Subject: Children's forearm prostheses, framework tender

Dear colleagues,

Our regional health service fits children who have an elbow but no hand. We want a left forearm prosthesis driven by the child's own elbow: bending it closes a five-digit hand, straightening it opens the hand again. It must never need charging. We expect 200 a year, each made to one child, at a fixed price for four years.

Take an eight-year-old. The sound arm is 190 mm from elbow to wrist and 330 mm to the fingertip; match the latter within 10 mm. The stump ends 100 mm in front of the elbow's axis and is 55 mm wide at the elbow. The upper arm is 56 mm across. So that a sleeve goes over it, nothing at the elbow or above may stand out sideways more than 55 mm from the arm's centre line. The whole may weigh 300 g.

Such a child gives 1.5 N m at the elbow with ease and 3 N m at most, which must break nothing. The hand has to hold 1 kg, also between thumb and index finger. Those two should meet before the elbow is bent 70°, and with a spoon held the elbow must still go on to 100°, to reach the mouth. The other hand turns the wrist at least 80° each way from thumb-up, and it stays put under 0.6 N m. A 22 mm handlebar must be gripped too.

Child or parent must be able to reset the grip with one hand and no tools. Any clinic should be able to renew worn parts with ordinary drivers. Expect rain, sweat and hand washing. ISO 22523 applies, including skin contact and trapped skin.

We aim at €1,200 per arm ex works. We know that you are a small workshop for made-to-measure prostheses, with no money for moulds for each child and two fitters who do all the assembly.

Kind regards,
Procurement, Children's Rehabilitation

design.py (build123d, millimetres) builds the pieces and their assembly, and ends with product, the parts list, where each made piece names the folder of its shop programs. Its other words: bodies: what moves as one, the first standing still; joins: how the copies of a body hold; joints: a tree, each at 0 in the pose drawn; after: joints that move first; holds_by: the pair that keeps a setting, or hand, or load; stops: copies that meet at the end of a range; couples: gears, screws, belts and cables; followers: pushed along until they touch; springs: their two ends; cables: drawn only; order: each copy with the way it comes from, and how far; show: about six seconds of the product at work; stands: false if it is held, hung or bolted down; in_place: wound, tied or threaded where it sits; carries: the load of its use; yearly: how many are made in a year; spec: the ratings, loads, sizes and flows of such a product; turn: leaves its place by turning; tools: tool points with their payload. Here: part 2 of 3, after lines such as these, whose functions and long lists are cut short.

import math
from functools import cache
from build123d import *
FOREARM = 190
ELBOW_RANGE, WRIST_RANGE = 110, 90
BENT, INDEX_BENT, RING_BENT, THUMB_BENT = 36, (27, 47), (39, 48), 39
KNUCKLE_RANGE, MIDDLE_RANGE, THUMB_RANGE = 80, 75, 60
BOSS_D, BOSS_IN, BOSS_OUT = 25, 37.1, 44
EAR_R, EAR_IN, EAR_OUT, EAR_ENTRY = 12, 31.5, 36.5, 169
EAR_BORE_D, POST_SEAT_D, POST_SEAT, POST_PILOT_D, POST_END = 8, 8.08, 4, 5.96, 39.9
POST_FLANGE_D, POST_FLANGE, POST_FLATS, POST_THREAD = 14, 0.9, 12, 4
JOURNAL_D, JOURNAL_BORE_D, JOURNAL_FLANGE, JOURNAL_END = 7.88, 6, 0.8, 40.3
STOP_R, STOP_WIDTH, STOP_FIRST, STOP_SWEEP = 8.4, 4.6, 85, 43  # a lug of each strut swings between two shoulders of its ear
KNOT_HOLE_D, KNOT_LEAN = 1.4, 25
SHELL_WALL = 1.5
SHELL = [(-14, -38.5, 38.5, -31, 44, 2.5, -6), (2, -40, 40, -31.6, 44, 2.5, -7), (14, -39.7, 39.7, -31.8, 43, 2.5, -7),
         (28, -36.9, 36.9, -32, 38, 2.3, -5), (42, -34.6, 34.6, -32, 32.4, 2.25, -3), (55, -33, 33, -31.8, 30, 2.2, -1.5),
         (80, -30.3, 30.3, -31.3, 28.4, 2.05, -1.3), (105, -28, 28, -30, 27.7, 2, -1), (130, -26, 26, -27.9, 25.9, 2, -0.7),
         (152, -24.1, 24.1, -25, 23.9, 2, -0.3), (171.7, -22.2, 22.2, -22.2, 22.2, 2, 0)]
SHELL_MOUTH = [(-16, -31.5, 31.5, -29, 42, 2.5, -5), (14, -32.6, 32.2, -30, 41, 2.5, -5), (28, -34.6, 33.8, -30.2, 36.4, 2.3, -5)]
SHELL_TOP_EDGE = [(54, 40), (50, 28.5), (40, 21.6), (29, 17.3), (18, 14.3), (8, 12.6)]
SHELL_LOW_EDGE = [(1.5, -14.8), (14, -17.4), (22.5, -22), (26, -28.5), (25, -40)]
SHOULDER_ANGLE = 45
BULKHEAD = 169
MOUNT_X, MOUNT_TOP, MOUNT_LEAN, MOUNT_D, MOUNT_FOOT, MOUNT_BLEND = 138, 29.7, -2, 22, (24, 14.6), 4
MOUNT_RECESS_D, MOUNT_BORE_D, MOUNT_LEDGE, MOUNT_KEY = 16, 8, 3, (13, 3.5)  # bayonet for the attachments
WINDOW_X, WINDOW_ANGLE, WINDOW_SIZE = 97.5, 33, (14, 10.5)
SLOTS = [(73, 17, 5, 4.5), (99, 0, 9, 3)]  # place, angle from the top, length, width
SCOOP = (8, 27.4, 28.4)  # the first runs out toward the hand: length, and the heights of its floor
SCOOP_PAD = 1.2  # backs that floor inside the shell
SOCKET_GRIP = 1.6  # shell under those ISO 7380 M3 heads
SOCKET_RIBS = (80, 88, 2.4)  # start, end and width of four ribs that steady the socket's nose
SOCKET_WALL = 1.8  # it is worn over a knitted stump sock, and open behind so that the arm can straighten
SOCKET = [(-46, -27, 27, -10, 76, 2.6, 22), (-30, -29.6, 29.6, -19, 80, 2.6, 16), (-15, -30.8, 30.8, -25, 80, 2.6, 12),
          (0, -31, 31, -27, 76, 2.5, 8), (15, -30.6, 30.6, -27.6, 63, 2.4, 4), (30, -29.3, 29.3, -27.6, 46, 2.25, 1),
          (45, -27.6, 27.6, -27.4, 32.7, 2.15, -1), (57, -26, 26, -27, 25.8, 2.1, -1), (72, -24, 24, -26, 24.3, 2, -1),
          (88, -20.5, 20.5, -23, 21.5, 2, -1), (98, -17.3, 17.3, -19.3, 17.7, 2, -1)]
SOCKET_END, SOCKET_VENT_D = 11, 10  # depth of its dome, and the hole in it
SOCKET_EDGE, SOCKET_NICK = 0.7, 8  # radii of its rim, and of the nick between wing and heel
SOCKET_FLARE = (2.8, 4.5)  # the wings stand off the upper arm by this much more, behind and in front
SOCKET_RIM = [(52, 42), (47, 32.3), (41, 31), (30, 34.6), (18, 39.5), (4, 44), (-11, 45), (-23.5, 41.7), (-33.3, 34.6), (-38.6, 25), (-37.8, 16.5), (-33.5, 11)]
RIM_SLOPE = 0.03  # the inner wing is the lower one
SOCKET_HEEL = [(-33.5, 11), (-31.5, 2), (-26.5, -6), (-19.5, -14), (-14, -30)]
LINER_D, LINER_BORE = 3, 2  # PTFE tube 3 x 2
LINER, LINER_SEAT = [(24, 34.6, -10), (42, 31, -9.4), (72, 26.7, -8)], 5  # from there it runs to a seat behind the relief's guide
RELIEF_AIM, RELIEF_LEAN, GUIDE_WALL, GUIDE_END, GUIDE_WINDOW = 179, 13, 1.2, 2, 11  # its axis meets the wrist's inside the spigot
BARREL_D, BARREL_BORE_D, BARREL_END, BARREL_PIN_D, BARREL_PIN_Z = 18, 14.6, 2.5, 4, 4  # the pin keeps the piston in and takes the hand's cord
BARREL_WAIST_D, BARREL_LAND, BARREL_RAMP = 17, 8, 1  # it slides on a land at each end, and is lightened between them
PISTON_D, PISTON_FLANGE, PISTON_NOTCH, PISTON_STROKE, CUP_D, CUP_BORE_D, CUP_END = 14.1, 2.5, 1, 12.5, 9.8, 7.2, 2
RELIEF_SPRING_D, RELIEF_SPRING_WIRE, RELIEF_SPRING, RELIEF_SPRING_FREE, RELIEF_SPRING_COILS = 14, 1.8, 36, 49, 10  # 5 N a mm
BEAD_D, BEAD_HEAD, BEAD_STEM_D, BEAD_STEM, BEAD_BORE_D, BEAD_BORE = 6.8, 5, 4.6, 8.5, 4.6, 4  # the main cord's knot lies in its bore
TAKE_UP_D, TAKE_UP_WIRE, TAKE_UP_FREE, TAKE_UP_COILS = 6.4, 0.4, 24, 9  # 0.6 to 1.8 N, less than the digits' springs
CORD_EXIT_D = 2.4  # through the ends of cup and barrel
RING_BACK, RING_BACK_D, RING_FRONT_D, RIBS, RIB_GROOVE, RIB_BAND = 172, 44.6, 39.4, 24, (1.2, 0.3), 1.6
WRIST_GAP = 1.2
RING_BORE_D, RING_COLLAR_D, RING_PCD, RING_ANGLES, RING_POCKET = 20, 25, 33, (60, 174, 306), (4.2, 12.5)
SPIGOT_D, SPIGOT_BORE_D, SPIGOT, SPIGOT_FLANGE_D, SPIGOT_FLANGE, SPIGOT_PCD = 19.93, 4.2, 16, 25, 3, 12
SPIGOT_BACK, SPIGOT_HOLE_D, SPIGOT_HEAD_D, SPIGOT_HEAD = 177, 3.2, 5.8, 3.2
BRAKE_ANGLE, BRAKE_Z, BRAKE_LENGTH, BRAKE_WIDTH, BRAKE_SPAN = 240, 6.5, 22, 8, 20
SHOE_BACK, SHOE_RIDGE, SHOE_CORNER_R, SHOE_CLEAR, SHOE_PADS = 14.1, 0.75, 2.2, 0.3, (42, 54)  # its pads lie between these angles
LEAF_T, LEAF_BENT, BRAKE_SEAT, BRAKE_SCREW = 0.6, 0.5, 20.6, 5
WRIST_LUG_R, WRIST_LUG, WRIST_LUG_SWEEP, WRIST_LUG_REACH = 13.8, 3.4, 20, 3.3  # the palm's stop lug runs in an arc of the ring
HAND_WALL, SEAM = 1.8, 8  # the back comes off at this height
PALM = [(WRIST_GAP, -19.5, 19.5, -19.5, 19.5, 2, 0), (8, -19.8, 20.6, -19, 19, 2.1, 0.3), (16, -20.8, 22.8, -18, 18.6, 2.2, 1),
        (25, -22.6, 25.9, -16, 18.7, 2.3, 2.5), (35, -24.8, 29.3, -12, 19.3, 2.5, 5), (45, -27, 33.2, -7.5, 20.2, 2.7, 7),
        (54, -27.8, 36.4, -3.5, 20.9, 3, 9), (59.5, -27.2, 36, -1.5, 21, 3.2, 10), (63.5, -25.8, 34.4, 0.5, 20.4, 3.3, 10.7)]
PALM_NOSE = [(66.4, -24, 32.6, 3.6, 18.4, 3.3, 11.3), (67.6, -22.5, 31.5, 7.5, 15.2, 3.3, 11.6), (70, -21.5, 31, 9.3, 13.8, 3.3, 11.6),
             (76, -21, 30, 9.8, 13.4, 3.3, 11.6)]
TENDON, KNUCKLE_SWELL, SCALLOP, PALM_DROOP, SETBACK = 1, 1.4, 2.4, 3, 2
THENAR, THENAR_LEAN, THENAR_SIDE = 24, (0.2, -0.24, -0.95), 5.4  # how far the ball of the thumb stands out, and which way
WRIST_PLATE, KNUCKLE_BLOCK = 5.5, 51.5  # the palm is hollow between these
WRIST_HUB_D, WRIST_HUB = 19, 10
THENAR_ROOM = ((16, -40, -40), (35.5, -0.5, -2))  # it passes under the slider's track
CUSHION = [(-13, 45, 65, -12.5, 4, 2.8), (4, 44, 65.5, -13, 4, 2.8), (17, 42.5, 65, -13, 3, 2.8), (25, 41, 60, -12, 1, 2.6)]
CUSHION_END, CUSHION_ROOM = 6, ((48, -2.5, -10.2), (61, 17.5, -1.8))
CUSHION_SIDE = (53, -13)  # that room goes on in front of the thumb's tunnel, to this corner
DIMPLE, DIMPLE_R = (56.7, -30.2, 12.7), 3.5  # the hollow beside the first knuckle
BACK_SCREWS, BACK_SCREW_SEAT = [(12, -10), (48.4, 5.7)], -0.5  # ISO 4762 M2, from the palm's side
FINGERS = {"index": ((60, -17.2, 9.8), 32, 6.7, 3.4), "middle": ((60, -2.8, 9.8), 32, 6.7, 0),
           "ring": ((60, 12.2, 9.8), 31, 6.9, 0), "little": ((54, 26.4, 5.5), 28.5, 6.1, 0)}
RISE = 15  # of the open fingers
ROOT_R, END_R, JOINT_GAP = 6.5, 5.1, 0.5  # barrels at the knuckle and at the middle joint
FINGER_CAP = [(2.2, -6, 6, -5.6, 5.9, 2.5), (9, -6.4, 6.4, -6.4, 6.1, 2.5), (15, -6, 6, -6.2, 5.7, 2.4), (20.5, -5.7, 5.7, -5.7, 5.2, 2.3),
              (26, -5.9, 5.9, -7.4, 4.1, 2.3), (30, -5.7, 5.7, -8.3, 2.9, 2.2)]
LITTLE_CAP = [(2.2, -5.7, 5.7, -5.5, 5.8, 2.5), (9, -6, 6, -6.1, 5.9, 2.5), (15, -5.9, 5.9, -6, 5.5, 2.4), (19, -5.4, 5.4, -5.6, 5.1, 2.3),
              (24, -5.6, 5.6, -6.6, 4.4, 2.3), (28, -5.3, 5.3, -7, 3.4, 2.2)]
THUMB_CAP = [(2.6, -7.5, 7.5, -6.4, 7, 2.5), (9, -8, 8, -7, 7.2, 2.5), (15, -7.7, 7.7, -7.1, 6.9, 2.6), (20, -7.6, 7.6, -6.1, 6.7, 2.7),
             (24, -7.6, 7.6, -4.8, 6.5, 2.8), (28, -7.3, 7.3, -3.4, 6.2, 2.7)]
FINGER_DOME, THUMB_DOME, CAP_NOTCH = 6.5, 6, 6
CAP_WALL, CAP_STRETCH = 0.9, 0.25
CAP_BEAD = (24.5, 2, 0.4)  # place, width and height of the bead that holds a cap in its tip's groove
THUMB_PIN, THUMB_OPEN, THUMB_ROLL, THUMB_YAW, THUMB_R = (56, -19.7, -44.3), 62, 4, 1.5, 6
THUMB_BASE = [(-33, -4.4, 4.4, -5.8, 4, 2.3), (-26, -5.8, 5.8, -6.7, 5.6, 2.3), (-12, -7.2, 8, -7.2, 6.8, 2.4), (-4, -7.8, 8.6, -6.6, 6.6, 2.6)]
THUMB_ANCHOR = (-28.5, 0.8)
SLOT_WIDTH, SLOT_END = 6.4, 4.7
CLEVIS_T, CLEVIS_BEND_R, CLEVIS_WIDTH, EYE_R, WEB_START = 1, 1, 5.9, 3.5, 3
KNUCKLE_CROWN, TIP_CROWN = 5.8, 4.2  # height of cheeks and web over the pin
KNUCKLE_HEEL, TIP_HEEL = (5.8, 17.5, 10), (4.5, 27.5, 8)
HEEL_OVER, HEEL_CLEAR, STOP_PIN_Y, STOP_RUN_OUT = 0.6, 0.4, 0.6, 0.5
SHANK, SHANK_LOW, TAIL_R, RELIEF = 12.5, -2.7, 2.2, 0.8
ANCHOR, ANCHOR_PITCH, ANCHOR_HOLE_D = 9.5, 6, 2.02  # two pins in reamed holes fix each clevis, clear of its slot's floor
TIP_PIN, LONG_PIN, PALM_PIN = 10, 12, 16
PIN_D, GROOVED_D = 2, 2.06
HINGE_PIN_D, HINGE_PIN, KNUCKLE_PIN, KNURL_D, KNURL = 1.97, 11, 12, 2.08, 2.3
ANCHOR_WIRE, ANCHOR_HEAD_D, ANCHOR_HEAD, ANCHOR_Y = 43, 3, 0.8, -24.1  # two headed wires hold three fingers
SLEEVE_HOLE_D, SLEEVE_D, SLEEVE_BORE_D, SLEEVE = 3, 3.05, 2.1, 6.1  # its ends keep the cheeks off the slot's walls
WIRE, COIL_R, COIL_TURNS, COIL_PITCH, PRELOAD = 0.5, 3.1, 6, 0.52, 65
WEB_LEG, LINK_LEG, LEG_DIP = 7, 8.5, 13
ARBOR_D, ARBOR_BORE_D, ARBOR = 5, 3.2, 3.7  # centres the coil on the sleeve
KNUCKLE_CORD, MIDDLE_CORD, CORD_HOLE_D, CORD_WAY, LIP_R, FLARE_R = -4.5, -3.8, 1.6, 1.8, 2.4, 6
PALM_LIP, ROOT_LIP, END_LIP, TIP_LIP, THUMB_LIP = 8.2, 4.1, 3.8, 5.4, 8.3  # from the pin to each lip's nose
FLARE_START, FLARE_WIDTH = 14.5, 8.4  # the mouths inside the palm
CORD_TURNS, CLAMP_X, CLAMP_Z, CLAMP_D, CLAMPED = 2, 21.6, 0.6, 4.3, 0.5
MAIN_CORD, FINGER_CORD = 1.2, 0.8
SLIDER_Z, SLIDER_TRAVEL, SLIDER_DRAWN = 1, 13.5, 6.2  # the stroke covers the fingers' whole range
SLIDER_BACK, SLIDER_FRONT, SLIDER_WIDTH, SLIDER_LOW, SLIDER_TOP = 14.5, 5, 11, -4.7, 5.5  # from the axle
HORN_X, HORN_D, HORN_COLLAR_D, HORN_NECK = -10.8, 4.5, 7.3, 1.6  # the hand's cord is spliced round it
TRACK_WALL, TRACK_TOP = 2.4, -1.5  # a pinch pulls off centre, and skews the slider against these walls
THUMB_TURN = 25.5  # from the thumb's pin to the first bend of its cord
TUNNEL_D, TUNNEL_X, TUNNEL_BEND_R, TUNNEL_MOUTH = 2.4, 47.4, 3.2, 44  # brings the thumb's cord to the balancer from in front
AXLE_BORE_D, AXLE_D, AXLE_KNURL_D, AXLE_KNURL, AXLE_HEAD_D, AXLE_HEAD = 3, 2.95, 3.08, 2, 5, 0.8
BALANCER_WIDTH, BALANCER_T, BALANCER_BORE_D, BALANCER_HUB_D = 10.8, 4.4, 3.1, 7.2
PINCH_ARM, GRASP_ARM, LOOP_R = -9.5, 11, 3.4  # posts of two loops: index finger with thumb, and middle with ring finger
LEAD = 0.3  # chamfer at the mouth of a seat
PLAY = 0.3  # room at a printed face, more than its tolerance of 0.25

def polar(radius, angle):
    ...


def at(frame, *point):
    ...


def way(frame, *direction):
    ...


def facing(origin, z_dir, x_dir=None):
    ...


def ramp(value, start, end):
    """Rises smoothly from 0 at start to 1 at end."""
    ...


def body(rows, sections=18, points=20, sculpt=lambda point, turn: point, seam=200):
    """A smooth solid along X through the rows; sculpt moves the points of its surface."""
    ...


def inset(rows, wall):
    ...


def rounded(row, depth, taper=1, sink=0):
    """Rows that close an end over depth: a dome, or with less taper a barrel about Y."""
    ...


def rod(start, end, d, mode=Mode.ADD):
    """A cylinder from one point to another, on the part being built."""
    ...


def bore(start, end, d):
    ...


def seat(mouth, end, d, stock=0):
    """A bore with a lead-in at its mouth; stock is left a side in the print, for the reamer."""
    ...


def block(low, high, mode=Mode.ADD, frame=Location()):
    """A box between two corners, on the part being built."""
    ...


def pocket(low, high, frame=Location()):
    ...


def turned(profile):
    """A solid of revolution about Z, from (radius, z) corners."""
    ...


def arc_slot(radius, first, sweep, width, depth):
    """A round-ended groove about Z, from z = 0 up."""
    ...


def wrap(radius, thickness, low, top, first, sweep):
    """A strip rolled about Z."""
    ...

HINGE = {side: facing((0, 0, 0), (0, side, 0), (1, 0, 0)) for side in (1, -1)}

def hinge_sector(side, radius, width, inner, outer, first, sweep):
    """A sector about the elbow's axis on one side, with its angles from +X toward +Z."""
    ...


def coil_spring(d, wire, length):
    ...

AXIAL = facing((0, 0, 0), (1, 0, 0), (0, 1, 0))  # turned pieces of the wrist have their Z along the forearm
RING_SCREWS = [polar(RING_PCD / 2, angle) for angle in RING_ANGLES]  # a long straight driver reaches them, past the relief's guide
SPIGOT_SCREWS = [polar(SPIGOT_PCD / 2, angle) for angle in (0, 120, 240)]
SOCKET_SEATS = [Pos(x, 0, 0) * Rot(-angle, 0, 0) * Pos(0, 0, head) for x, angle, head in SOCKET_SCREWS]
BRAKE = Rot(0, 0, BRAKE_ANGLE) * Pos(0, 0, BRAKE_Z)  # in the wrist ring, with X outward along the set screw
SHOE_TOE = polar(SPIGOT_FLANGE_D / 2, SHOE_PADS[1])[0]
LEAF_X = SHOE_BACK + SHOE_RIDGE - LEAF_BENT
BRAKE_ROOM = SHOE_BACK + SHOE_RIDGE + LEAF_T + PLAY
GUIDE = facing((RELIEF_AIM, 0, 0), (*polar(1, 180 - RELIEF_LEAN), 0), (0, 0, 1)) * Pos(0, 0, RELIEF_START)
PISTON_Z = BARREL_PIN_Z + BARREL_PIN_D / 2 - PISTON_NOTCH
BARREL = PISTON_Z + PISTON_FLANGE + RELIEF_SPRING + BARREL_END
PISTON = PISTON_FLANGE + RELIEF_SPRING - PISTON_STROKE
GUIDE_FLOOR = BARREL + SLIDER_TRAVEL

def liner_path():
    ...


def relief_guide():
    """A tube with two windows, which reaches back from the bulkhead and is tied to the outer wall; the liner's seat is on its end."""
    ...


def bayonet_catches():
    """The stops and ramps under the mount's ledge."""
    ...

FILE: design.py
@cache
def make_forearm_shell(stock=0):
    room = SHELL_MOUTH + inset(SHELL[4:-1], SHELL_WALL) + [(BULKHEAD, -20.7, 20.7, -20.7, 20.7, 2, 0)]
    mount = Pos(MOUNT_X, 0, MOUNT_TOP) * Rot(0, MOUNT_LEAN, 0)
    start, end, width = SOCKET_RIBS
    with BuildPart() as ribs:
        for angle in (45, 135, 225, 315):
            block((start, -width / 2, 18), (end, width / 2, 36), frame=Rot(angle, 0, 0))
        add(body(inset(SOCKET[8:], -PLAY), 8, 24, seam=15), mode=Mode.SUBTRACT)
    with BuildPart() as hollow:
        add(body(room, 18, 24, seam=0))
        add(ribs.part, mode=Mode.SUBTRACT)
        add(GUIDE * relief_guide(), mode=Mode.SUBTRACT)
    with BuildPart() as shell:
        add(body(SHELL, 18, 24, seam=0))
        with BuildSketch(Plane(mount)):
            Circle(MOUNT_D / 2)
        with BuildSketch(Plane(mount).offset(-11)):
            Ellipse(*MOUNT_FOOT)
        loft()
        rims = [edge for edge in shell.edges() if edge.is_closed and abs(edge.center(CenterOf.MASS).X - MOUNT_X) < 10 and edge.length < 120]
        fillet(max(rims, key=lambda edge: edge.length), MOUNT_BLEND)
        fillet(min(rims, key=lambda edge: edge.length), 2)
        with BuildSketch(Plane.XZ):
            with BuildLine():
                Spline(*SHELL_TOP_EDGE, (0, EAR_R), tangents=((0, -1), (-1, 0)))
                CenterArc((0, 0), EAR_R, 90, 165)
                Line(polar(EAR_R, 255), SHELL_LOW_EDGE[0])
                Spline(*SHELL_LOW_EDGE)
                Polyline(SHELL_LOW_EDGE[-1], (-20, -40), (-20, 50), (SHELL_TOP_EDGE[0][0], 50), SHELL_TOP_EDGE[0])
            make_face()
        extrude(amount=50, both=True, mode=Mode.SUBTRACT)
        add(hollow.part, mode=Mode.SUBTRACT)
        pocket((-20, -EAR_IN, -13), (16, EAR_IN, 30))
        for side, hinge in HINGE.items():
            # The flat of each ear, with the slanted shoulder beside the strut's boss
            pocket((-40, -40, EAR_OUT), (BOSS_D / 2 + 0.4, 40, 50), hinge * Rot(0, 0, side * SHOULDER_ANGLE))
            rod((0, side * EAR_IN, 0), (0, side * (EAR_IN + 2), 0), POST_FLANGE_D + 5)  # a flat pad, in which the post's flange is keyed
            with BuildSketch(Plane(hinge).offset(EAR_IN - 1)):
                Circle((POST_FLANGE_D + PLAY) / 2)
                Rectangle(POST_FLANGE_D + 2, POST_FLATS + PLAY, mode=Mode.INTERSECT)
            extrude(amount=POST_FLANGE + 1, mode=Mode.SUBTRACT)
            with BuildSketch(Plane(hinge).offset(EAR_OUT - JOURNAL_FLANGE)):  # the sleeve's flange slides in from behind
                SlotCenterPoint(polar(5, -side * EAR_ENTRY), (0, 0), POST_FLANGE_D + PLAY)
            extrude(amount=2, mode=Mode.SUBTRACT)
            seat((0, side * (EAR_IN + POST_FLANGE), 0), (0, side * 40, 0), EAR_BORE_D, stock)
            swing = (STOP_FIRST + 90 - ELBOW_RANGE, STOP_SWEEP + ELBOW_RANGE)
            add(hinge_sector(side, STOP_R - 0.4, 8, EAR_IN - 2, EAR_OUT + 1, *swing), mode=Mode.SUBTRACT)
            add(hinge_sector(side, STOP_R - 2, 3, EAR_OUT - JOURNAL_FLANGE, EAR_OUT + 1, *swing), mode=Mode.SUBTRACT)
        # Bayonet in the mount: a key turns a quarter with the clock, over two ramps to two stops; the attachment's rubber washer
        # lies in the recess and draws it up behind the ramps
        add(mount * turned([(0, 1), (MOUNT_RECESS_D / 2, 1), (MOUNT_RECESS_D / 2, -0.8), (MOUNT_BORE_D / 2, -0.8), (MOUNT_BORE_D / 2, -MOUNT_LEDGE),
                            (MOUNT_D / 2 - 2, -MOUNT_LEDGE), (MOUNT_D / 2 - 1, -10), (0, -10)]), mode=Mode.SUBTRACT)
        with Locations(mount):
            Box(*MOUNT_KEY, 8, mode=Mode.SUBTRACT)
        add(mount * Pos(0, 0, -MOUNT_LEDGE) * bayonet_catches())
        # Oval window and two slots
        with BuildSketch(Plane(Pos(WINDOW_X, 0, 0) * Rot(-WINDOW_ANGLE, 0, 0)).offset(18)):
            Ellipse(WINDOW_SIZE[0] / 2, WINDOW_SIZE[1] / 2)
        extrude(amount=20, mode=Mode.SUBTRACT)
        for x, angle, length, width in SLOTS:
            pocket((x - length / 2, -width / 2, 20), (x + length / 2, width / 2, 40), Rot(-angle, 0, 0))
        (x, angle, length, width), (run, low, high) = SLOTS[0], SCOOP
        scoop, half = Rot(-angle, 0, 0) * Pos(x + length / 2, 0, 0), width / 2 + SCOOP_PAD
        block((0, -half, low - SCOOP_PAD), (run, half, low + PLAY), frame=scoop)
        with BuildSketch(Plane(scoop * Plane.XZ.location)):
            Polygon((-1, low), (0, low), (run, high), (run, 40), (-1, 40), align=None)
        extrude(amount=width / 2, both=True, mode=Mode.SUBTRACT)
        for place in SOCKET_SEATS:
            pocket((-14, -4.3, -8), (4.3, 4.3, -SOCKET_GRIP), place)
            rod(at(place, 0, 0, -SOCKET_GRIP), at(place, 0, 0, -0.6), 8)
            bore(at(place, 0, 0, 0), at(place, 0, 0, 5), 6.2)
            bore(at(place, 0, 0, -5), at(place, 0, 0, 5), 3.4)
        # Pilot and M3 screw holes for the wrist ring, and a key that clocks it and shuts its brake in
        add(AXIAL * turned([(10.6, RING_BACK - 1), (19.5, RING_BACK - 1), (19.5, RING_BACK), (SPIGOT_FLANGE_D / 2 + 0.2, RING_BACK),
                            (SPIGOT_FLANGE_D / 2 + 0.2, RING_BACK + 1.2), (SPIGOT_FLANGE_D / 2 - 0.2, RING_BACK + 1.6), (10.6, RING_BACK + 1.6)]))
        key = AXIAL * Pos(0, 0, RING_BACK) * BRAKE
        block((SHOE_BACK - 2.5, -BRAKE_LENGTH / 2, -BRAKE_Z - 0.5), (BRAKE_ROOM - PLAY, BRAKE_LENGTH / 2, -BRAKE_WIDTH / 2 - PLAY), frame=key)
        for y, z in RING_SCREWS:
            bore((BULKHEAD - 1, y, z), (RING_BACK + 1, y, z), 3.4)
        # The relief slides in through the bulkhead
        bore(at(GUIDE, 0, 0, -2), at(GUIDE, 0, 0, GUIDE_FLOOR), BARREL_D + 2 * PLAY)
        # The cord enters the outer shoulder; its liner lies in a bore and an eye, and ends in its seat behind the guide
        bore(at(GUIDE, 0, 0, GUIDE_FLOOR), at(GUIDE, 0, 0, GUIDE_FLOOR + GUIDE_END), LINER_BORE)
        seat(*[at(GUIDE, 0, 0, GUIDE_FLOOR + GUIDE_END + length) for length in (LINER_SEAT, 0)], LINER_D + PLAY)
        x, y, z = LINER[2]
        eye = liner_path().location_at(liner_path().param_at_point((x, y, z)))
        rod(at(eye, 0, 0, -2), at(eye, 0, 0, 2), LINER_D + 2.6)
        block((x - 1.4, y + 0.8, z - 1.2), (x + 1.4, y + 2.6, z + 1.2))
        bore(at(eye, 0, 0, -4), at(eye, 0, 0, 4), LINER_D + PLAY)
        entry = Plane(LINER[0], z_dir=Vector(LINER[1]) - Vector(LINER[0])).location
        rod(at(entry, 0, 0, -3), at(entry, 0, 0, 7), LINER_D + 2.4)
        bore(LINER[0], at(entry, 0, 0, 29), LINER_D + PLAY)
        bore(at(entry, 0, 0, -20), LINER[1], LINER_BORE)
    return shell.part


def make_cord_liner():
    with BuildPart() as liner:
        with BuildSketch(Plane(LINER[0], z_dir=liner_path() % 0)):
            Circle(LINER_D / 2)
            Circle(LINER_BORE / 2, mode=Mode.SUBTRACT)
        sweep(path=liner_path())
    return liner.part


def make_relief_barrel(stock=0):
    r, waist, inside, floor = BARREL_D / 2, BARREL_WAIST_D / 2, BARREL_BORE_D / 2, BARREL - BARREL_END
    with BuildPart() as barrel:
        add(turned([(inside + LEAD, 0), (r, 0), (r, BARREL_LAND), (waist, BARREL_LAND + BARREL_RAMP), (waist, BARREL - BARREL_LAND - BARREL_RAMP),
                    (r, BARREL - BARREL_LAND), (r, BARREL - 0.8), (r - 0.8, BARREL), (CORD_EXIT_D / 2, BARREL), (CORD_EXIT_D / 2, floor),
                    (inside, floor), (inside, LEAD)]))
        seat((r, 0, BARREL_PIN_Z), (-r, 0, BARREL_PIN_Z), BARREL_PIN_D, stock)
    return barrel.part


def make_relief_piston():
    """A flange on a cup; the cup lies inside the spring, and its end stops on the barrel's before the spring is solid."""
    r, cup, inside, floor = PISTON_D / 2, CUP_D / 2, CUP_BORE_D / 2, PISTON - CUP_END
    with BuildPart() as piston:
        add(turned([(inside + LEAD, 0), (r, 0), (r, PISTON_FLANGE), (cup, PISTON_FLANGE), (cup, PISTON - 0.8), (cup - 0.8, PISTON),
                    (CORD_EXIT_D / 2, PISTON), (CORD_EXIT_D / 2, floor), (inside, floor), (inside, LEAD)]))
        bore((-r - 1, 0, BARREL_PIN_Z - PISTON_Z), (r + 1, 0, BARREL_PIN_Z - PISTON_Z), BARREL_PIN_D + GROOVED_D - PIN_D)
    return piston.part


def make_relief_spring():
    return coil_spring(RELIEF_SPRING_D, RELIEF_SPRING_WIRE, RELIEF_SPRING)


def make_take_up_spring():
    return coil_spring(TAKE_UP_D, TAKE_UP_WIRE, BEAD_STEM)


def make_cord_bead():
    r, stem, inside, end = BEAD_D / 2, BEAD_STEM_D / 2, KNOT_HOLE_D / 2, BEAD_HEAD + BEAD_STEM
    return turned([(BEAD_BORE_D / 2, 0), (r, 0), (r, BEAD_HEAD), (stem, BEAD_HEAD), (stem, end - LEAD), (stem - LEAD, end), (inside + LEAD, end),
                   (inside, end - LEAD), (inside, BEAD_BORE), (BEAD_BORE_D / 2, BEAD_BORE)])


def flared(point, _turn):
    """Spreads the socket's wings, so that they pass beside the upper arm and under the cuff."""
    (x, y, z), (behind, in_front) = point, SOCKET_FLARE
    spread = (behind + (in_front - behind) * ramp(x, 5, 25)) * ramp(x, 52, 34) * ramp(z, 14, 36) * ramp(abs(y), 0, 20)
    return Vector(x, y + math.copysign(spread, y), z)


@cache
def make_socket():
    inside = inset([(SOCKET[0][0] - 1, *SOCKET[0][1:])] + SOCKET[1:], SOCKET_WALL)
    with BuildPart() as socket:
        add(body(SOCKET + rounded(SOCKET[-1], SOCKET_END), 28, 36, flared, seam=15))
        for place in SOCKET_SEATS:  # pads for M3 heat-set inserts, whose seats are shut toward the skin
            rod(at(place, 0, 0, -11), at(place, 0, 0, -SOCKET_GRIP), 8)
        add(body(inside + rounded(inside[-1], SOCKET_END - SOCKET_WALL), 28, 36, flared, seam=15), mode=Mode.SUBTRACT)
        with BuildSketch(Plane.XZ) as opening:
            with BuildLine():
                Spline(*SOCKET_RIM)
                Spline(*SOCKET_HEEL)
                Polyline(SOCKET_HEEL[-1], (-60, -30), (-60, 90), (SOCKET_RIM[0][0], 90), SOCKET_RIM[0])
            make_face()
            fillet(opening.vertices().sort_by_distance(SOCKET_HEEL[0])[0], SOCKET_NICK)
        extrude(amount=50, dir=(0, 1, RIM_SLOPE), both=True, mode=Mode.SUBTRACT)
        fillet([edge for rim in socket.faces().filter_by(GeomType.EXTRUSION) for edge in rim.edges() if edge.length > 3], SOCKET_EDGE)
        for place in SOCKET_SEATS:
            seat(at(place, 0, 0, -SOCKET_GRIP), at(place, 0, 0, -SOCKET_GRIP - 3), 4)
        # The hole in the dome lets air and sweat out and the sock be pulled through; it is rounded toward the skin
        with BuildSketch(Plane.YZ.offset(SOCKET[-1][0])):
            with Locations((0, SOCKET[-1][6])):
                Circle(SOCKET_VENT_D / 2)
        extrude(amount=2 * SOCKET_END, mode=Mode.SUBTRACT)
        fillet(socket.faces().sort_by(Axis.X)[-1].edges().sort_by(Axis.X)[0], SOCKET_EDGE)
    return socket.part


def make_wrist_ring(stock=0):
    length, collar = FOREARM - RING_BACK, FOREARM + WRIST_GAP - PLAY - RING_BACK
    back, front, shoulder = RING_BACK_D / 2, RING_FRONT_D / 2, SPIGOT_BACK + SPIGOT_FLANGE + PLAY - RING_BACK
    inside, recess = RING_BORE_D / 2, SPIGOT_FLANGE_D / 2 + 0.4
    width, depth = RIB_GROOVE
    with BuildPart() as ring:
        add(turned([(recess + 0.4, 0), (back - 0.4, 0), (back, 0.4), (front, length - 0.5), (front - 0.5, length), (RING_COLLAR_D / 2, length),
                    (RING_COLLAR_D / 2, collar), (inside - stock, collar), (inside - stock, shoulder + 0.6 + stock), (inside + 0.6, shoulder),
                    (recess, shoulder), (recess, 0.4)]))
        flank = Pos(back, 0, 0.4) * Rot(0, -math.degrees(math.atan2(back - front, length - 0.9)), 0)
        with BuildSketch(Plane(flank).offset(RIB_BAND)) as groove:
            Polygon((-depth, 0), (depth, -width), (depth, width), align=None)
        cutter = extrude(amount=length + 1, dir=way(flank, 0, 0, 1), mode=Mode.PRIVATE)
        with PolarLocations(0, RIBS):
            add(cutter, mode=Mode.SUBTRACT)
        # M3 heat-set inserts, pockets between them, and the arc of the stop lug
        for x, y in RING_SCREWS:
            seat((x, y, 0), (x, y, 4), 4)
            bore((x, y, 0), (x, y, 6), 3.2)
        for first in (RING_ANGLES[0] + 20, RING_ANGLES[2] + 20):
            sweep = RING_ANGLES[1] - RING_ANGLES[0] - 40
            add(arc_slot(RING_PCD / 2 - 0.2, first, sweep, *RING_POCKET), mode=Mode.SUBTRACT)
            add(wrap(inside + 2, 3, shoulder + 2, RING_POCKET[1] - 0.2, first - 2, sweep + 4), mode=Mode.SUBTRACT)
        # The brake's room, and the M3 heat-set insert of its screw
        half = BRAKE_LENGTH / 2 + 0.2
        with BuildSketch(Plane(BRAKE).offset(-BRAKE_Z)):
            Polygon((SHOE_TOE - PLAY, -half), (BRAKE_ROOM, -half), (BRAKE_ROOM, half), (SHOE_TOE - PLAY, half), align=None)
            Circle(SPIGOT_FLANGE_D / 2 - 2 * PLAY, mode=Mode.SUBTRACT)
        extrude(amount=BRAKE_Z + BRAKE_WIDTH / 2 + PLAY, mode=Mode.SUBTRACT)
        bore(at(BRAKE, BRAKE_SEAT, 0, 0), at(BRAKE, back + 1, 0, 0), 5)
        seat(at(BRAKE, BRAKE_SEAT, 0, 0), at(BRAKE, BRAKE_SEAT - 4, 0, 0), 4)
        bore(at(BRAKE, BRAKE_SEAT, 0, 0), at(BRAKE, LEAF_X, 0, 0), 3.4)
        arc = (270 - WRIST_RANGE - WRIST_LUG_SWEEP / 2, 2 * WRIST_RANGE + WRIST_LUG_SWEEP)
        add(wrap(WRIST_LUG_R - 0.4, WRIST_LUG + 0.8, length - WRIST_LUG_REACH - 0.7, length + 1, *arc), mode=Mode.SUBTRACT)
    return ring.part


def make_brake_shoe():
    """A bridge on two pads, with a ridge at each end of its back; the leaf lies across the ridges."""
    r, run_out = SPIGOT_FLANGE_D / 2, SHOE_CORNER_R - math.sqrt(SHOE_RIDGE * (2 * SHOE_CORNER_R - SHOE_RIDGE))
    with BuildPart() as shoe:
        with BuildSketch():
            with Locations((SHOE_TOE, 0)):
                Rectangle(SHOE_BACK + SHOE_RIDGE - SHOE_TOE, BRAKE_LENGTH, align=(Align.MIN, Align.CENTER))
            with Locations((SHOE_BACK, 0)):
                RectangleRounded(3 * SHOE_CORNER_R, BRAKE_SPAN + 2 * run_out, SHOE_CORNER_R, align=(Align.MIN, Align.CENTER), mode=Mode.SUBTRACT)
            Circle(r, mode=Mode.SUBTRACT)
            with BuildLine():
                ThreePointArc(polar(r, -SHOE_PADS[0]), (r + SHOE_CLEAR, 0), polar(r, SHOE_PADS[0]))
                Line(polar(r, SHOE_PADS[0]), polar(r, -SHOE_PADS[0]))
            make_face(mode=Mode.SUBTRACT)
        extrude(amount=BRAKE_WIDTH / 2, both=True)
    return shoe.part


def make_brake_leaf():
    with BuildPart() as leaf:
        with BuildSketch():
            RectangleRounded(BRAKE_WIDTH, BRAKE_LENGTH, 0.5)
        extrude(amount=LEAF_T)
    return leaf.part


def make_wrist_spigot():
    r, inside, flange = SPIGOT_D / 2, SPIGOT_BORE_D / 2, SPIGOT_FLANGE_D / 2
    with BuildPart() as spigot:
        add(turned([(inside, LEAD), (inside + LEAD, 0), (flange - 0.3, 0), (flange, 0.3), (flange, SPIGOT_FLANGE), (r, SPIGOT_FLANGE), (r, SPIGOT - 1),
                    (r - 0.5, SPIGOT), (inside, SPIGOT)]))
        for x, y in SPIGOT_SCREWS:
            bore((x, y, 0), (x, y, SPIGOT), SPIGOT_HOLE_D)
            bore((x, y, 0), (x, y, SPIGOT_HEAD), SPIGOT_HEAD_D)
    return spigot.part


# ================================================================ digits
def knuckle(name):
    """The knuckle pin of a finger, with X along the open finger."""
    return Pos(*FINGERS[name][0]) * Rot(0, -RISE, 0) * Pos(ANCHOR, 0, 0)


BACKWARD = Rot(0, 0, 180)

THUMB = Pos(*THUMB_PIN) * Rot(0, 0, THUMB_YAW) * Rot(THUMB_ROLL, 0, 0) * Rot(0, THUMB_OPEN, 0) * Rot(180, 0, 0)
KNUCKLE_BENT, MIDDLE_BENT = (dict.fromkeys(FINGERS, BENT) | {"index": index, "ring": ring} for index, ring in zip(INDEX_BENT, RING_BENT))
CLEVIS_SLOT = CLEVIS_WIDTH / 2 + 0.2
TAIL = ANCHOR + ANCHOR_PITCH + TAIL_R


def anchors(rise):
    """A clevis's two anchor holes; in a knuckle the second lies higher, so that they are level in the palm."""
    x, z = polar(ANCHOR_PITCH, rise)
    return [(ANCHOR, 0), (ANCHOR + x, z)]


def clevis_cheek(crown, heel, rise):
    """One cheek below the bend: the eye with its crown, a heel that is the open stop, and the shank with its tail."""
    bend = crown - CLEVIS_T - CLEVIS_BEND_R
    (first, second), end, tilt = anchors(rise), heel[0] + HEEL_OVER, heel[1]
    with BuildSketch() as cheek:
        with Locations((0, (crown - EYE_R) / 2)):
            SlotCenterToCenter(crown - EYE_R, 2 * EYE_R, rotation=90)
        Polygon((0, -EYE_R), (0, 0), (1 - EYE_R, 1.5), (-end, -2.2), (-end, LEAD - EYE_R), (LEAD - end, -EYE_R), rotation=-tilt, align=None)
        Polygon((0, SHANK_LOW), (ANCHOR - 2, SHANK_LOW), (ANCHOR, -TAIL_R), (SHANK, 0), (SHANK, bend), (0, bend), align=None)
        SlotCenterPoint((Vector(first) + Vector(second)) / 2, second, 2 * TAIL_R)
        Polygon((WEB_START - RELIEF, bend - 0.5), (WEB_START, bend - 0.5), (WEB_START, bend), (SHANK, bend), (SHANK, bend - 0.4),
                (SHANK + RELIEF, bend - 0.4), (SHANK + RELIEF, crown), (WEB_START - RELIEF, crown), align=None, mode=Mode.SUBTRACT)
    return cheek.sketch


def clevis(crown, heel, rise):
    half, bend = CLEVIS_WIDTH / 2, crown - CLEVIS_T - CLEVIS_BEND_R
    with BuildPart() as part:
        with BuildSketch(Plane.XZ.offset(half - CLEVIS_T), Plane.XZ.offset(-half)):
            add(clevis_cheek(crown, heel, rise))
        extrude(amount=CLEVIS_T, dir=(0, -1, 0))
        with BuildSketch(Plane.YZ.offset(WEB_START)):
            RectangleRounded(CLEVIS_WIDTH, 2 * crown, CLEVIS_BEND_R + CLEVIS_T)
            RectangleRounded(CLEVIS_WIDTH - 2 * CLEVIS_T, 2 * (crown - CLEVIS_T), CLEVIS_BEND_R, mode=Mode.SUBTRACT)
            with Locations((0, bend)):
                Rectangle(10, 20, align=(Align.CENTER, Align.MAX), mode=Mode.SUBTRACT)
        extrude(amount=SHANK - WEB_START)
        bore((0, -4, 0), (0, 4, 0), SLEEVE_HOLE_D)
        for x, z in anchors(rise):
            bore((x, -4, z), (x, 4, z), ANCHOR_HOLE_D)
    return part.part


def make_knuckle_clevis():
    return clevis(KNUCKLE_CROWN, KNUCKLE_HEEL, RISE)


def make_tip_clevis():
    return clevis(TIP_CROWN, TIP_HEEL, 0)


def make_spring_arbor():
    r, inside = ARBOR_D / 2, ARBOR_BORE_D / 2
    return turned([(inside, 0), (r, 0), (r, ARBOR - LEAD), (r - LEAD, ARBOR), (inside, ARBOR)])


def make_hinge_sleeve():
    r, inside = SLEEVE_D / 2, SLEEVE_BORE_D / 2
    return turned([(inside, 0), (r, 0), (r, SLEEVE - 0.3), (r - 0.15, SLEEVE), (inside, SLEEVE)])


def hinge_pin(length):
    r, knurl, start = HINGE_PIN_D / 2, KNURL_D / 2, length - KNURL
    return turned([(0, 0), (r - 0.2, 0), (r, LEAD), (r, start), (knurl, start + 0.2), (knurl, length), (0, length)])


def make_hinge_pin():
    return hinge_pin(HINGE_PIN)


def make_knuckle_pin():
    return hinge_pin(KNUCKLE_PIN)


def make_anchor_wire():
    r, head = PIN_D / 2, ANCHOR_HEAD_D / 2
    return turned([(0, 0), (head, 0), (head, ANCHOR_HEAD), (r, ANCHOR_HEAD), (r, ANCHOR_WIRE - LEAD), (r - LEAD, ANCHOR_WIRE), (0, ANCHOR_WIRE)])


def coil_angle(bent):
    """Of a spring that is drawn for a hinge bent so far."""
    return 360 * COIL_TURNS + bent + LEG_DIP


@cache
def spring_wire(bent):
    """From the leg under the clevis's web, round the arbor, to the leg in the link."""
    length = COIL_PITCH * coil_angle(bent) / 360
    coil = Edge.make_helix(COIL_PITCH, length, COIL_R).moved(facing((0, length / 2, 0), (0, -1, 0), (0, 0, 1)))
    first, last = coil % 0, coil % 1
    return [coil @ 0 - Vector(first.X, 0, first.Z).normalized() * WEB_LEG, coil, coil @ 1 + Vector(last.X, 0, last.Z).normalized() * LINK_LEG]


def torsion_spring(bent):
    start, coil, end = spring_wire(bent)
    with BuildPart() as spring:
        with BuildSketch(Plane(start, z_dir=coil @ 0 - start)):
            Circle(WIRE / 2)
        sweep(path=Wire([Edge.make_line(start, coil @ 0), coil, Edge.make_line(coil @ 1, end)]), transition=Transition.TRANSFORMED)
    return spring.part


def make_return_spring():
    return torsion_spring(BENT)


def make_pinch_spring():
    return torsion_spring(INDEX_BENT[0])


def spring_tilt(crown):
    """The turn that lays the spring's leg into the corner under the clevis's web: its tip if the web is above the coil, or else on the web's edge."""
    aside = COIL_PITCH * coil_angle(BENT) / 720 - (CLEVIS_WIDTH / 2 - CLEVIS_T - CLEVIS_BEND_R)
    high = crown - CLEVIS_T - CLEVIS_BEND_R + math.sqrt((CLEVIS_BEND_R - WIRE / 2) ** 2 - aside ** 2)
    reach = math.hypot(COIL_R, WEB_LEG) if high > COIL_R else math.hypot(WEB_START, high)
    return Rot(0, math.degrees(math.asin(COIL_R / reach) - math.asin(high / reach)), 0)


def stop_pin(heel, x=0, side=1):
    """The inner end of the stop pin in a link, for the hinge at x; side is -1 if the link lies ahead of that hinge."""
    lever, tilt, length = heel
    centre = Vector(-lever, 0, -EYE_R - GROOVED_D / 2).rotate(Axis.Y, tilt)
    return Vector(x + side * centre.X, STOP_PIN_Y - length / 2, centre.Z)


def fork(frame, twist, closed, crown, heel):
    """Cuts a link's end for a clevis. The heels stop on a pin in the slot's floor, and the shank on that floor's end when the hinge is closed.
    twist: how much further the hinge is bent than its spring is drawn for."""
    corner, pin = Vector(*polar(-SHANK_LOW, 270 - closed)), stop_pin(heel)
    with BuildSketch(Plane(frame * Plane.XZ.location)) as slot:
        Circle(math.hypot(heel[0] + HEEL_OVER, EYE_R - LEAD) + HEEL_CLEAR)
        for tilt, floor in ((0, EYE_R), (heel[1], EYE_R + GROOVED_D / 2)):
            Polygon((-10, -floor), (-10, -14), (10, -14), (10, -floor), rotation=-tilt, align=None, mode=Mode.SUBTRACT)
        Circle(EYE_R + 0.25)
        Polygon(corner + Vector(*polar(12, -closed)), (12, -13), (12, 12), (-SLOT_END, 12), (-SLOT_END, 0), corner, align=None)
    extrude(slot.sketch, amount=SLOT_WIDTH / 2, both=True, mode=Mode.SUBTRACT)
    pocket((pin.X, -CORD_WAY / 2, -EYE_R), (0, CORD_WAY / 2, pin.Z), frame)
    leg = frame * Rot(0, twist - LEG_DIP, 0) * spring_tilt(crown)
    pocket((-LINK_LEG - 0.8, -2.2, COIL_R - WIRE / 2 - PLAY), (0, 2.2, COIL_R + WIRE / 2), leg)  # the seat of the spring's leg


def cord_way(frame, nose, cord, end, height=CORD_HOLE_D):
    """Cuts the cord's way from a hinge's pin along the frame's X: over a round lip, then straight to the (x, z) of its end."""
    crest, floor, x, z = nose + LIP_R, cord - FINGER_CORD / 2, end[0], end[1] - FINGER_CORD / 2
    with BuildSketch(Plane(frame * Plane.XZ.location)) as channel:
        with BuildLine():
            Polyline((nose, floor - LIP_R), (nose, -14), (-6, -14), (-6, floor + height), (crest, floor + height), (x, z + height), (x, z), (crest, floor))
            RadiusArc((crest, floor), (nose, floor - LIP_R), -LIP_R)
        make_face()
    extrude(channel.sketch, amount=CORD_WAY / 2, both=True, mode=Mode.SUBTRACT)


def pin_hole(skin, x, z=0, stock=0, floor=-12):
    """A hole across a digit for a knurled or grooved pin, which is pressed in from +Y; a stop pin's ends at its floor."""
    mouth = max(point.Y for point, _ in skin.find_intersection_points(Axis((x, 0, z), (0, 1, 0))))
    seat((x, mouth + 0.1, z), (x, floor, z), PIN_D, stock)


STOP_PINS = {name: [stop_pin(KNUCKLE_HEEL, 0, -1), stop_pin(TIP_HEEL, finger[1])] for name, finger in FINGERS.items()} | {"thumb": [stop_pin(TIP_HEEL)]}
KNUCKLE_SPRINGS = dict.fromkeys(FINGERS, BENT) | {"index": INDEX_BENT[0]}


def finger_link(name, stock=0):
    length, half, flare = FINGERS[name][1:]
    slim = half - 1
    root, end = (0, -half - flare, half, -ROOT_R, ROOT_R, 3), (length, -slim - 0.5, slim + 0.5, -END_R, END_R, 3)
    rows = [*rounded(root, -ROOT_R, 0.22)[::-1], root, (6.5, -half + 0.1 - flare * 0.8, half - 0.1, -7.8, 6.6, 2.9), (length * 0.55, -slim, slim, -6.5, 5.9, 2.6),
            (length - 6, -slim - 0.2, slim + 0.2, -5.9, 5.6, 2.7), end, *rounded(end, END_R, 0.3)]
    middle = (length / 2, (KNUCKLE_CORD + MIDDLE_CORD) / 2)
    with BuildPart() as link:
        add(body(rows, 34, 20, seam=18))
        for x in (0, length):
            pin_hole(link.part, x, 0, stock)
        for x, y, z in STOP_PINS[name]:
            pin_hole(link.part, x, z, stock, y - STOP_RUN_OUT)
        fork(BACKWARD, KNUCKLE_BENT[name] - KNUCKLE_SPRINGS[name], KNUCKLE_RANGE, KNUCKLE_CROWN, KNUCKLE_HEEL)
        fork(Pos(length, 0, 0), MIDDLE_BENT[name] - BENT, MIDDLE_RANGE, TIP_CROWN, TIP_HEEL)
        cord_way(Location(), ROOT_LIP, KNUCKLE_CORD, middle)
        cord_way(Pos(length, 0, 0) * BACKWARD, END_LIP, MIDDLE_CORD, middle)
    return link.part


def make_index_link():
    return finger_link("index")


def make_middle_link():
    return finger_link("middle")


def make_ring_link():
    return finger_link("ring")


def make_little_link():
    return finger_link("little")


@cache
def thumb_way():
    """The centre line of the thumb cord's tunnel, in the hand: up the thumb's base, across the palm, and back toward the balancer."""
    z, y = MIDDLE_CORD + FINGER_CORD / 2, PINCH_ARM + LOOP_R
    with BuildLine(mode=Mode.PRIVATE) as line:
        FilletPolyline(at(THUMB, -THUMB_TURN / 2, 0, z), at(THUMB, -THUMB_TURN, 0, z), (TUNNEL_X, y, SLIDER_Z), (TUNNEL_MOUTH - 1, y, SLIDER_Z),
                       radius=TUNNEL_BEND_R)
    return Wire(line.edges())


def thumb_tunnel():
    with BuildPart() as tunnel:
        with BuildSketch(Plane(thumb_way() @ 0, z_dir=thumb_way() % 0)):
            Circle(TUNNEL_D / 2)
        sweep(path=thumb_way())
    return tunnel.part


def make_thumb_base(stock=0):
    end = (0, -7.7, 8.3, -THUMB_R, THUMB_R, 2.8)
    with BuildPart() as base:
        add(body([*THUMB_BASE, end, *rounded(end, THUMB_R, 0.3)], 26, 20, seam=18))
        pin_hole(base.part, 0, 0, stock)
        pin_hole(base.part, *THUMB_ANCHOR, stock)
        for x, y, z in STOP_PINS["thumb"]:
            pin_hole(base.part, x, z, stock, y - STOP_RUN_OUT)
        fork(Location(), THUMB_BENT - BENT, THUMB_RANGE, TIP_CROWN, TIP_HEEL)
        cord_way(BACKWARD, END_LIP, MIDDLE_CORD, (THUMB_TURN / 2 + 1, MIDDLE_CORD + 0.1))
        add(THUMB.inverse() * thumb_tunnel(), mode=Mode.SUBTRACT)
    return base.part


# Each tip: its rows, the depth of its dome and how far that sinks toward the pad, the link's barrel, and its lip
TIPS = {"finger": (FINGER_CAP, FINGER_DOME, 0.2, END_R, TIP_LIP), "little": (LITTLE_CAP, FINGER_DOME - 1, 0.2, END_R, TIP_LIP),
        "thumb": (THUMB_CAP, THUMB_DOME, -0.15, THUMB_R, THUMB_LIP)}
CAPSTAN_X, CAPSTAN_R = ANCHOR + ANCHOR_PITCH, (GROOVED_D + FINGER_CORD) / 2


@cache
def tip_body(kind, wall):
    """A fingertip, wall under its skin."""
    rows, dome, sink = TIPS[kind][:3]
    rows = inset([(rows[0][0] - bool(wall), *rows[0][1:]), *rows[1:]], wall)
    return body(rows + rounded(rows[-1], dome - wall, sink=sink * (dome - wall)), 24, 16, seam=11)


@cache
def tip_core(kind, wall):
    """What lies under a cap, with the groove for its bead."""
    x, width, depth = CAP_BEAD
    with BuildPart() as groove:
        block((x, -12, -12), (x + width, 12, 12))
        add(tip_body(kind, wall + depth), mode=Mode.SUBTRACT)
    return tip_body(kind, wall) - groove.part


@cache
def tip_hollow(kind):
    """What a fingertip gives up to the link's barrel, to the clevis's web and to the cord."""
    barrel, nose = TIPS[kind][3:]
    r, half = barrel + JOINT_GAP, (SLOT_WIDTH if kind == "thumb" else CORD_WAY + 0.8) / 2
    x, z = polar(r, -10)
    with BuildPart() as hollow:
        with BuildSketch(Plane.XZ):
            Circle(r)
            Polygon((x, z), (0, 0), (0, -12), (x - (12 + z) * math.tan(math.radians(10)), -12), align=None)
        extrude(amount=12, both=True)
        block((0, -SLOT_WIDTH / 2, 0), (CAP_NOTCH, SLOT_WIDTH / 2, 12))
        block((0, -half, -12), (nose + LEAD, half, 0))
    return hollow.part


def tip_cap(kind):
    with BuildPart() as cap:
        add(tip_body(kind, 0))
        add(tip_core(kind, CAP_WALL + CAP_STRETCH), mode=Mode.SUBTRACT)
        add(tip_hollow(kind), mode=Mode.SUBTRACT)
    return cap.part


def clevis_seat(frame, length):
    """Cuts the slot for a clevis's shank, which hangs on its two pins clear of the floor."""
    pocket((0, -CLEVIS_SLOT, SHANK_LOW - PLAY), (length, CLEVIS_SLOT, 16), frame)


def tip_link(kind, stock=0):
    with BuildPart() as tip:
        add(tip_core(kind, CAP_WALL))
        for hole in anchors(0):
            pin_hole(tip.part, *hole, stock)
        add(tip_hollow(kind), mode=Mode.SUBTRACT)
        clevis_seat(Location(), TAIL + PLAY)
        cord_way(Location(), TIPS[kind][4], MIDDLE_CORD, (CAPSTAN_X, -CAPSTAN_R), 2)
        # The cord's way on to its clamp, the room for that screw's head, and the seat of its M2 heat-set insert
        pocket((TAIL, -CORD_WAY / 2, CLAMP_Z), (CLAMP_X, CORD_WAY / 2, 10))
        bore((CLAMP_X, 0, CLAMP_Z), (CLAMP_X, 0, 10), CLAMP_D)
        seat((CLAMP_X, 0, CLAMP_Z), (CLAMP_X, 0, CLAMP_Z - 3), 3)
        bore((CLAMP_X, 0, CLAMP_Z), (CLAMP_X, 0, CLAMP_Z - 4.3), 2.2)
    return tip.part


def make_finger_tip():
    return tip_link("finger")


def make_little_tip():
    return tip_link("little")


def make_thumb_tip():
    return tip_link("thumb")


def make_finger_cap():
    return tip_cap("finger")


def make_little_cap():
    return tip_cap("little")


def make_thumb_cap():
    return tip_cap("thumb")


# ================================================================ palm
def arched(point, _turn=0):
    """The hand arches across, and the little finger's knuckle stands back."""
    x, y, z = point
    return Vector(x - SETBACK * ramp(y, 14, 26) * ramp(x, 42, 66) * ramp(x, 76, 68), y, z - PALM_DROOP * ramp(x, 15, 60) * ((y + 5) / 32) ** 2)


def thenar(x, turn):
    """How far the ball of the thumb moves a point of the palm."""
    out = ramp(abs((turn - 314 + 180) % 360 - 180), 56, 4) * (0.45 * ramp(x, 5, 22) + 0.55 * ramp(x, 12, 44)) * ramp(x, 55, 41)
    side = ramp(abs(turn - 294), 30, 0) * ramp(x, 8, 21) * ramp(x, 52, 26)
    return Vector(THENAR_LEAN) * (THENAR * out) - Vector(0, THENAR_SIDE * side, 0)


def sculpted(point, turn):
    """The hand's skin: four tendons fan out to four knuckles with scalloped edges."""
    x, y, z = point
    fan, width = 0.35 + 0.65 * min(x / 62, 1), 2 + 3 * min(x / 62, 1)
    ridge = sum(math.exp(-((y - finger[0][1] * fan) / width) ** 2) for finger in FINGERS.values())
    back = ramp(z, 11, 17)
    rise = back * ridge * (TENDON * ramp(x, 10, 40) + KNUCKLE_SWELL * ramp(x, 48, 61))
    return arched(point) + Vector(-SCALLOP * (1 - ridge) * ramp(x, 52, 66) * ramp(x, 76, 68), 0, rise) + thenar(x, turn)


@cache
def hand_skin():
    return body(PALM + PALM_NOSE, 32, 72, sculpted, seam=30)


ROOM = [(WRIST_GAP - 1, *PALM[0][1:]), *PALM[1:], (PALM_NOSE[-1][0], *PALM[-1][1:])]


@cache
def hand_room(wall):
    return body(inset(ROOM, wall), 16, 24, arched, seam=30)


def thenar_room():
    """The ball of the thumb is hollow too."""
    with BuildPart() as room:
        add(body(inset(ROOM, HAND_WALL + 0.8), 22, 48, lambda point, turn: arched(point) + thenar(point.X, turn) * 0.92, seam=30))
        block(*THENAR_ROOM, Mode.INTERSECT)
    return room.part


def finger_sockets(hood):
    """Cuts the hollows in which the fingers' roots turn; a hood may stay over them."""
    names, r = list(FINGERS), ROOT_R + JOINT_GAP
    places = [FINGERS[name][0][1] for name in names]
    edges = [places[0] - 14, *((a + b) / 2 for a, b in zip(places, places[1:])), places[-1] + 14]
    edges[-2] += 0.6
    top = [(20, r + 3), polar(r, 96), (0, 0)] if hood else [(20, 20), (1 - r, 20), (1 - r, 1)]
    for name, place, left, right in zip(names, places, edges, edges[1:]):
        with BuildSketch(Plane(knuckle(name) * Pos(0, right - place + 0.1, 0) * Plane.XZ.location)) as hollow:
            Circle(r)
            Polygon(polar(r, 172), (-r - 3.5, -20), (20, -20), *top, align=None)
        extrude(hollow.sketch, amount=right - left + 0.2, dir=(0, -1, 0), mode=Mode.SUBTRACT)


SLIDER_OPEN = WRIST_HUB + SLIDER_BACK + SLIDER_TRAVEL
SLIDER_GAP = BALANCER_T / 2 + PLAY
BALANCER_SWING = math.degrees(math.acos((BALANCER_WIDTH + HORN_COLLAR_D) / 2 / -HORN_X))
AXLE_SEAT = SLIDER_TOP - AXLE_HEAD - 0.2
AXLE = AXLE_SEAT - SLIDER_LOW - 0.2
TRACK = Pos(0, 0, SLIDER_Z)
WIRE_HOLES, LITTLE_HOLES = ([Vector(FINGERS[name][0]) - Vector(back, 0, 0) for back in (0, ANCHOR_PITCH)] for name in ("index", "little"))
WIRE_SEAT, WIRE_END = ANCHOR_Y + ANCHOR_HEAD, ANCHOR_Y + ANCHOR_WIRE + 0.3


def cushion():
    rows = [(y, -front, -back, *rest) for y, back, front, *rest in CUSHION]
    return Rot(0, 0, 90) * body([*rounded(rows[0], -CUSHION_END)[::-1], *rows, *rounded(rows[-1], CUSHION_END)], 22, 16, seam=170)


def cord_mouth(frame):
    """Flares a finger cord's way where it opens into the palm."""
    with BuildSketch(Plane(frame * Pos(FLARE_START, 0, KNUCKLE_CORD - FINGER_CORD / 2))) as flare:
        Rectangle(FLARE_R, FLARE_WIDTH, align=(Align.MIN, Align.CENTER))
        with GridLocations(0, 2 * FLARE_R + CORD_WAY - 0.1, 1, 2):
            Circle(FLARE_R, mode=Mode.SUBTRACT)
    extrude(flare.sketch, amount=4, dir=way(frame, 0, 0, 1), mode=Mode.SUBTRACT)


@cache
def make_palm(stock=0):
    front, side, floor = SLIDER_OPEN + SLIDER_FRONT, SLIDER_WIDTH / 2 + PLAY, SLIDER_LOW - 0.1
    strand, pin = PINCH_ARM + LOOP_R, PIN_D - 2 * stock
    with BuildPart() as track:  # the slider's floor, side walls and front stop, and the pillar round the thumb's tunnel
        block((WRIST_PLATE - 1, -side - TRACK_WALL, floor - TRACK_WALL), (KNUCKLE_BLOCK + 1, side + TRACK_WALL, TRACK_TOP - SLIDER_Z), frame=TRACK)
        pocket((WRIST_HUB, -side, floor), (front, side, 0), TRACK)
        rod((0, 0, 0), (WRIST_HUB, 0, 0), WRIST_HUB_D)
        block((TUNNEL_MOUTH, strand - 5.4, -12), (KNUCKLE_BLOCK + 1, strand + 2.9, TUNNEL_D / 2 + 1.4), frame=TRACK)
        rod(thumb_way() @ 0.3, thumb_way() @ 0.78, TUNNEL_D + 3)
    with BuildPart() as hollow:
        add(hand_room(HAND_WALL))
        with BuildSketch(Plane.XY.offset(-30)):
            Polygon((WRIST_PLATE, -40), (KNUCKLE_BLOCK, -40), (KNUCKLE_BLOCK, 19), (KNUCKLE_BLOCK - 6, 21), (KNUCKLE_BLOCK - 6, 40), (WRIST_PLATE, 40), align=None)
        extrude(amount=60, mode=Mode.INTERSECT)
        block(*CUSHION_ROOM)
        block((*CUSHION_SIDE, CUSHION_ROOM[0][2]), CUSHION_ROOM[1])
        for x, y in BACK_SCREWS:
            bore((x, y, -30), (x, y, 30), 6.6)
        add(track.part, mode=Mode.SUBTRACT)
    with BuildPart() as palm:
        add(hand_skin())
        split(bisect_by=Plane.XY.offset(SEAM), keep=Keep.BOTTOM)
        add(hand_room(HAND_WALL + 0.25))
        add(cushion())
        pocket((-5, -30, -30), (WRIST_GAP, 30, 30))
        add(hollow.part, mode=Mode.SUBTRACT)
        add(thenar_room() - track.part, mode=Mode.SUBTRACT)
        finger_sockets(hood=False)
        for name in FINGERS:
            frame = knuckle(name) * BACKWARD
            clevis_seat(frame, TAIL + 2.5)
            cord_way(frame, PALM_LIP, KNUCKLE_CORD, (FLARE_START + 1, KNUCKLE_CORD), 3)
            cord_mouth(frame)
        # The anchor wires' heads lie on a flat, where the hand's back shuts them in
        pocket((KNUCKLE_BLOCK - 1, -32, SEAM), (70, WIRE_SEAT, 24))
        for x, _, z in WIRE_HOLES:
            seat((x, WIRE_SEAT, z), (x, WIRE_END, z), PIN_D, stock)
            bore((x, WIRE_END, z), (x, 42, z), PIN_D + 1)  # lets the reamer in from this side too
        # The little finger's pins are punched on inward, into the palm's hollow, to take it off
        for x, y, z in LITTLE_HOLES:
            bore((x, 42, z), (x, y - LONG_PIN / 2 - 2, z), pin)
        x, y, z = LITTLE_HOLES[0]
        pocket((KNUCKLE_BLOCK - 0.5, y - 1.5 * LONG_PIN - 0.4, z - 1.5), (x + 1.3, y - LONG_PIN / 2, z + 1.4))
        # The thumb's socket, pin and cord way
        add(THUMB * body(inset(THUMB_BASE, -0.2), 10, 20, seam=18), mode=Mode.SUBTRACT)
        bore(*[at(THUMB, THUMB_ANCHOR[0], y, THUMB_ANCHOR[1]) for y in (-22, 20)], pin)
        add(thumb_tunnel(), mode=Mode.SUBTRACT)
        # The wrist face has the stop lug, a flared way for the cord, and seats for the spigot and its M3 heat-set inserts
        add(AXIAL * wrap(WRIST_LUG_R, WRIST_LUG, -WRIST_LUG_REACH, WRIST_GAP + 1, -WRIST_LUG_SWEEP / 2, WRIST_LUG_SWEEP))
        floor, pilot = SPIGOT_BACK + SPIGOT - FOREARM, (SPIGOT_D + PLAY) / 2
        add(AXIAL * turned([(0, 0), (pilot + 0.8, 0.7), (pilot, 1.6), (pilot, floor), (2.2, floor), (1.4, floor + 1.5), (1.4, floor + 2.5),
                            (3.8, WRIST_HUB + 0.5), (0, WRIST_HUB + 0.5)]), mode=Mode.SUBTRACT)
        for y, z in SPIGOT_SCREWS:
            seat((floor, y, z), (floor + 4, y, z), 4)
            bore((0, y, z), (floor + 5.5, y, z), 3.2)
        for x, y in BACK_SCREWS:
            bore((x, y, SEAM), (x, y, 30), 7.4)
            bore((x, y, -30), (x, y, BACK_SCREW_SEAT), 4.4)
            bore((x, y, -30), (x, y, SEAM), 2.4)
    return palm.part


@cache
def make_hand_back():
    rib = (WRIST_HUB + 7, -0.8, SLIDER_TOP + 0.5), (SLIDER_OPEN, 0.8, 25)  # keeps the slider in its track
    with BuildPart() as room:
        add(hand_room(HAND_WALL))
        for x, y in BACK_SCREWS:  # bosses for M2 heat-set inserts
            bore((x, y, 0), (x, y, 30), 6.6)
        pocket(*rib, TRACK)
    with BuildPart() as back:
        add(hand_skin())
        split(bisect_by=Plane.XY.offset(SEAM), keep=Keep.TOP)
        block(rib[0], (*rib[1][:2], SEAM), frame=TRACK)
        add(room.part, mode=Mode.SUBTRACT)
        finger_sockets(hood=True)
        with Locations(DIMPLE):
            Sphere(DIMPLE_R, mode=Mode.SUBTRACT)
        for x, y in BACK_SCREWS:
            seat((x, y, SEAM), (x, y, SEAM + 4), 3)
            bore((x, y, SEAM), (x, y, SEAM + 5), 2.2)
    return back.part


def make_slider(stock=0):
    with BuildPart() as slider:
        block((-SLIDER_BACK, -SLIDER_WIDTH / 2, SLIDER_LOW), (SLIDER_FRONT, SLIDER_WIDTH / 2, SLIDER_TOP))
        chamfer(slider.edges().filter_by(Axis.Z), 0.8)
        # The fork for the balancer leaves the horn standing, whose collars are the balancer's stop
        for d, height, tail in ((HORN_COLLAR_D, SLIDER_GAP, HORN_COLLAR_D), (HORN_D, HORN_NECK / 2, HORN_D - 1)):
            with BuildSketch():
                Rectangle(40, 20)
                with Locations((HORN_X, 0)):
                    Circle(d / 2, mode=Mode.SUBTRACT)
                Polygon((HORN_X, -d / 2), (HORN_X, d / 2), (-SLIDER_BACK - 1, tail / 2 - 0.2), (-SLIDER_BACK - 1, 0.2 - tail / 2), align=None, mode=Mode.SUBTRACT)
            extrude(amount=height, both=True, mode=Mode.SUBTRACT)
        bore((0, 0, AXLE_SEAT), (0, 0, SLIDER_TOP), AXLE_HEAD_D + 0.6)
        seat((0, 0, AXLE_SEAT), (0, 0, SLIDER_LOW), AXLE_BORE_D, stock)
    return slider.part


def make_slider_axle():
    r, knurl, head = AXLE_D / 2, AXLE_KNURL_D / 2, AXLE_HEAD_D / 2
    return turned([(0, -AXLE_HEAD), (head, -AXLE_HEAD), (head, 0), (knurl, 0), (knurl, AXLE_KNURL - 0.2), (r, AXLE_KNURL),
                   (r, AXLE - 0.4), (r - LEAD, AXLE), (0, AXLE)])
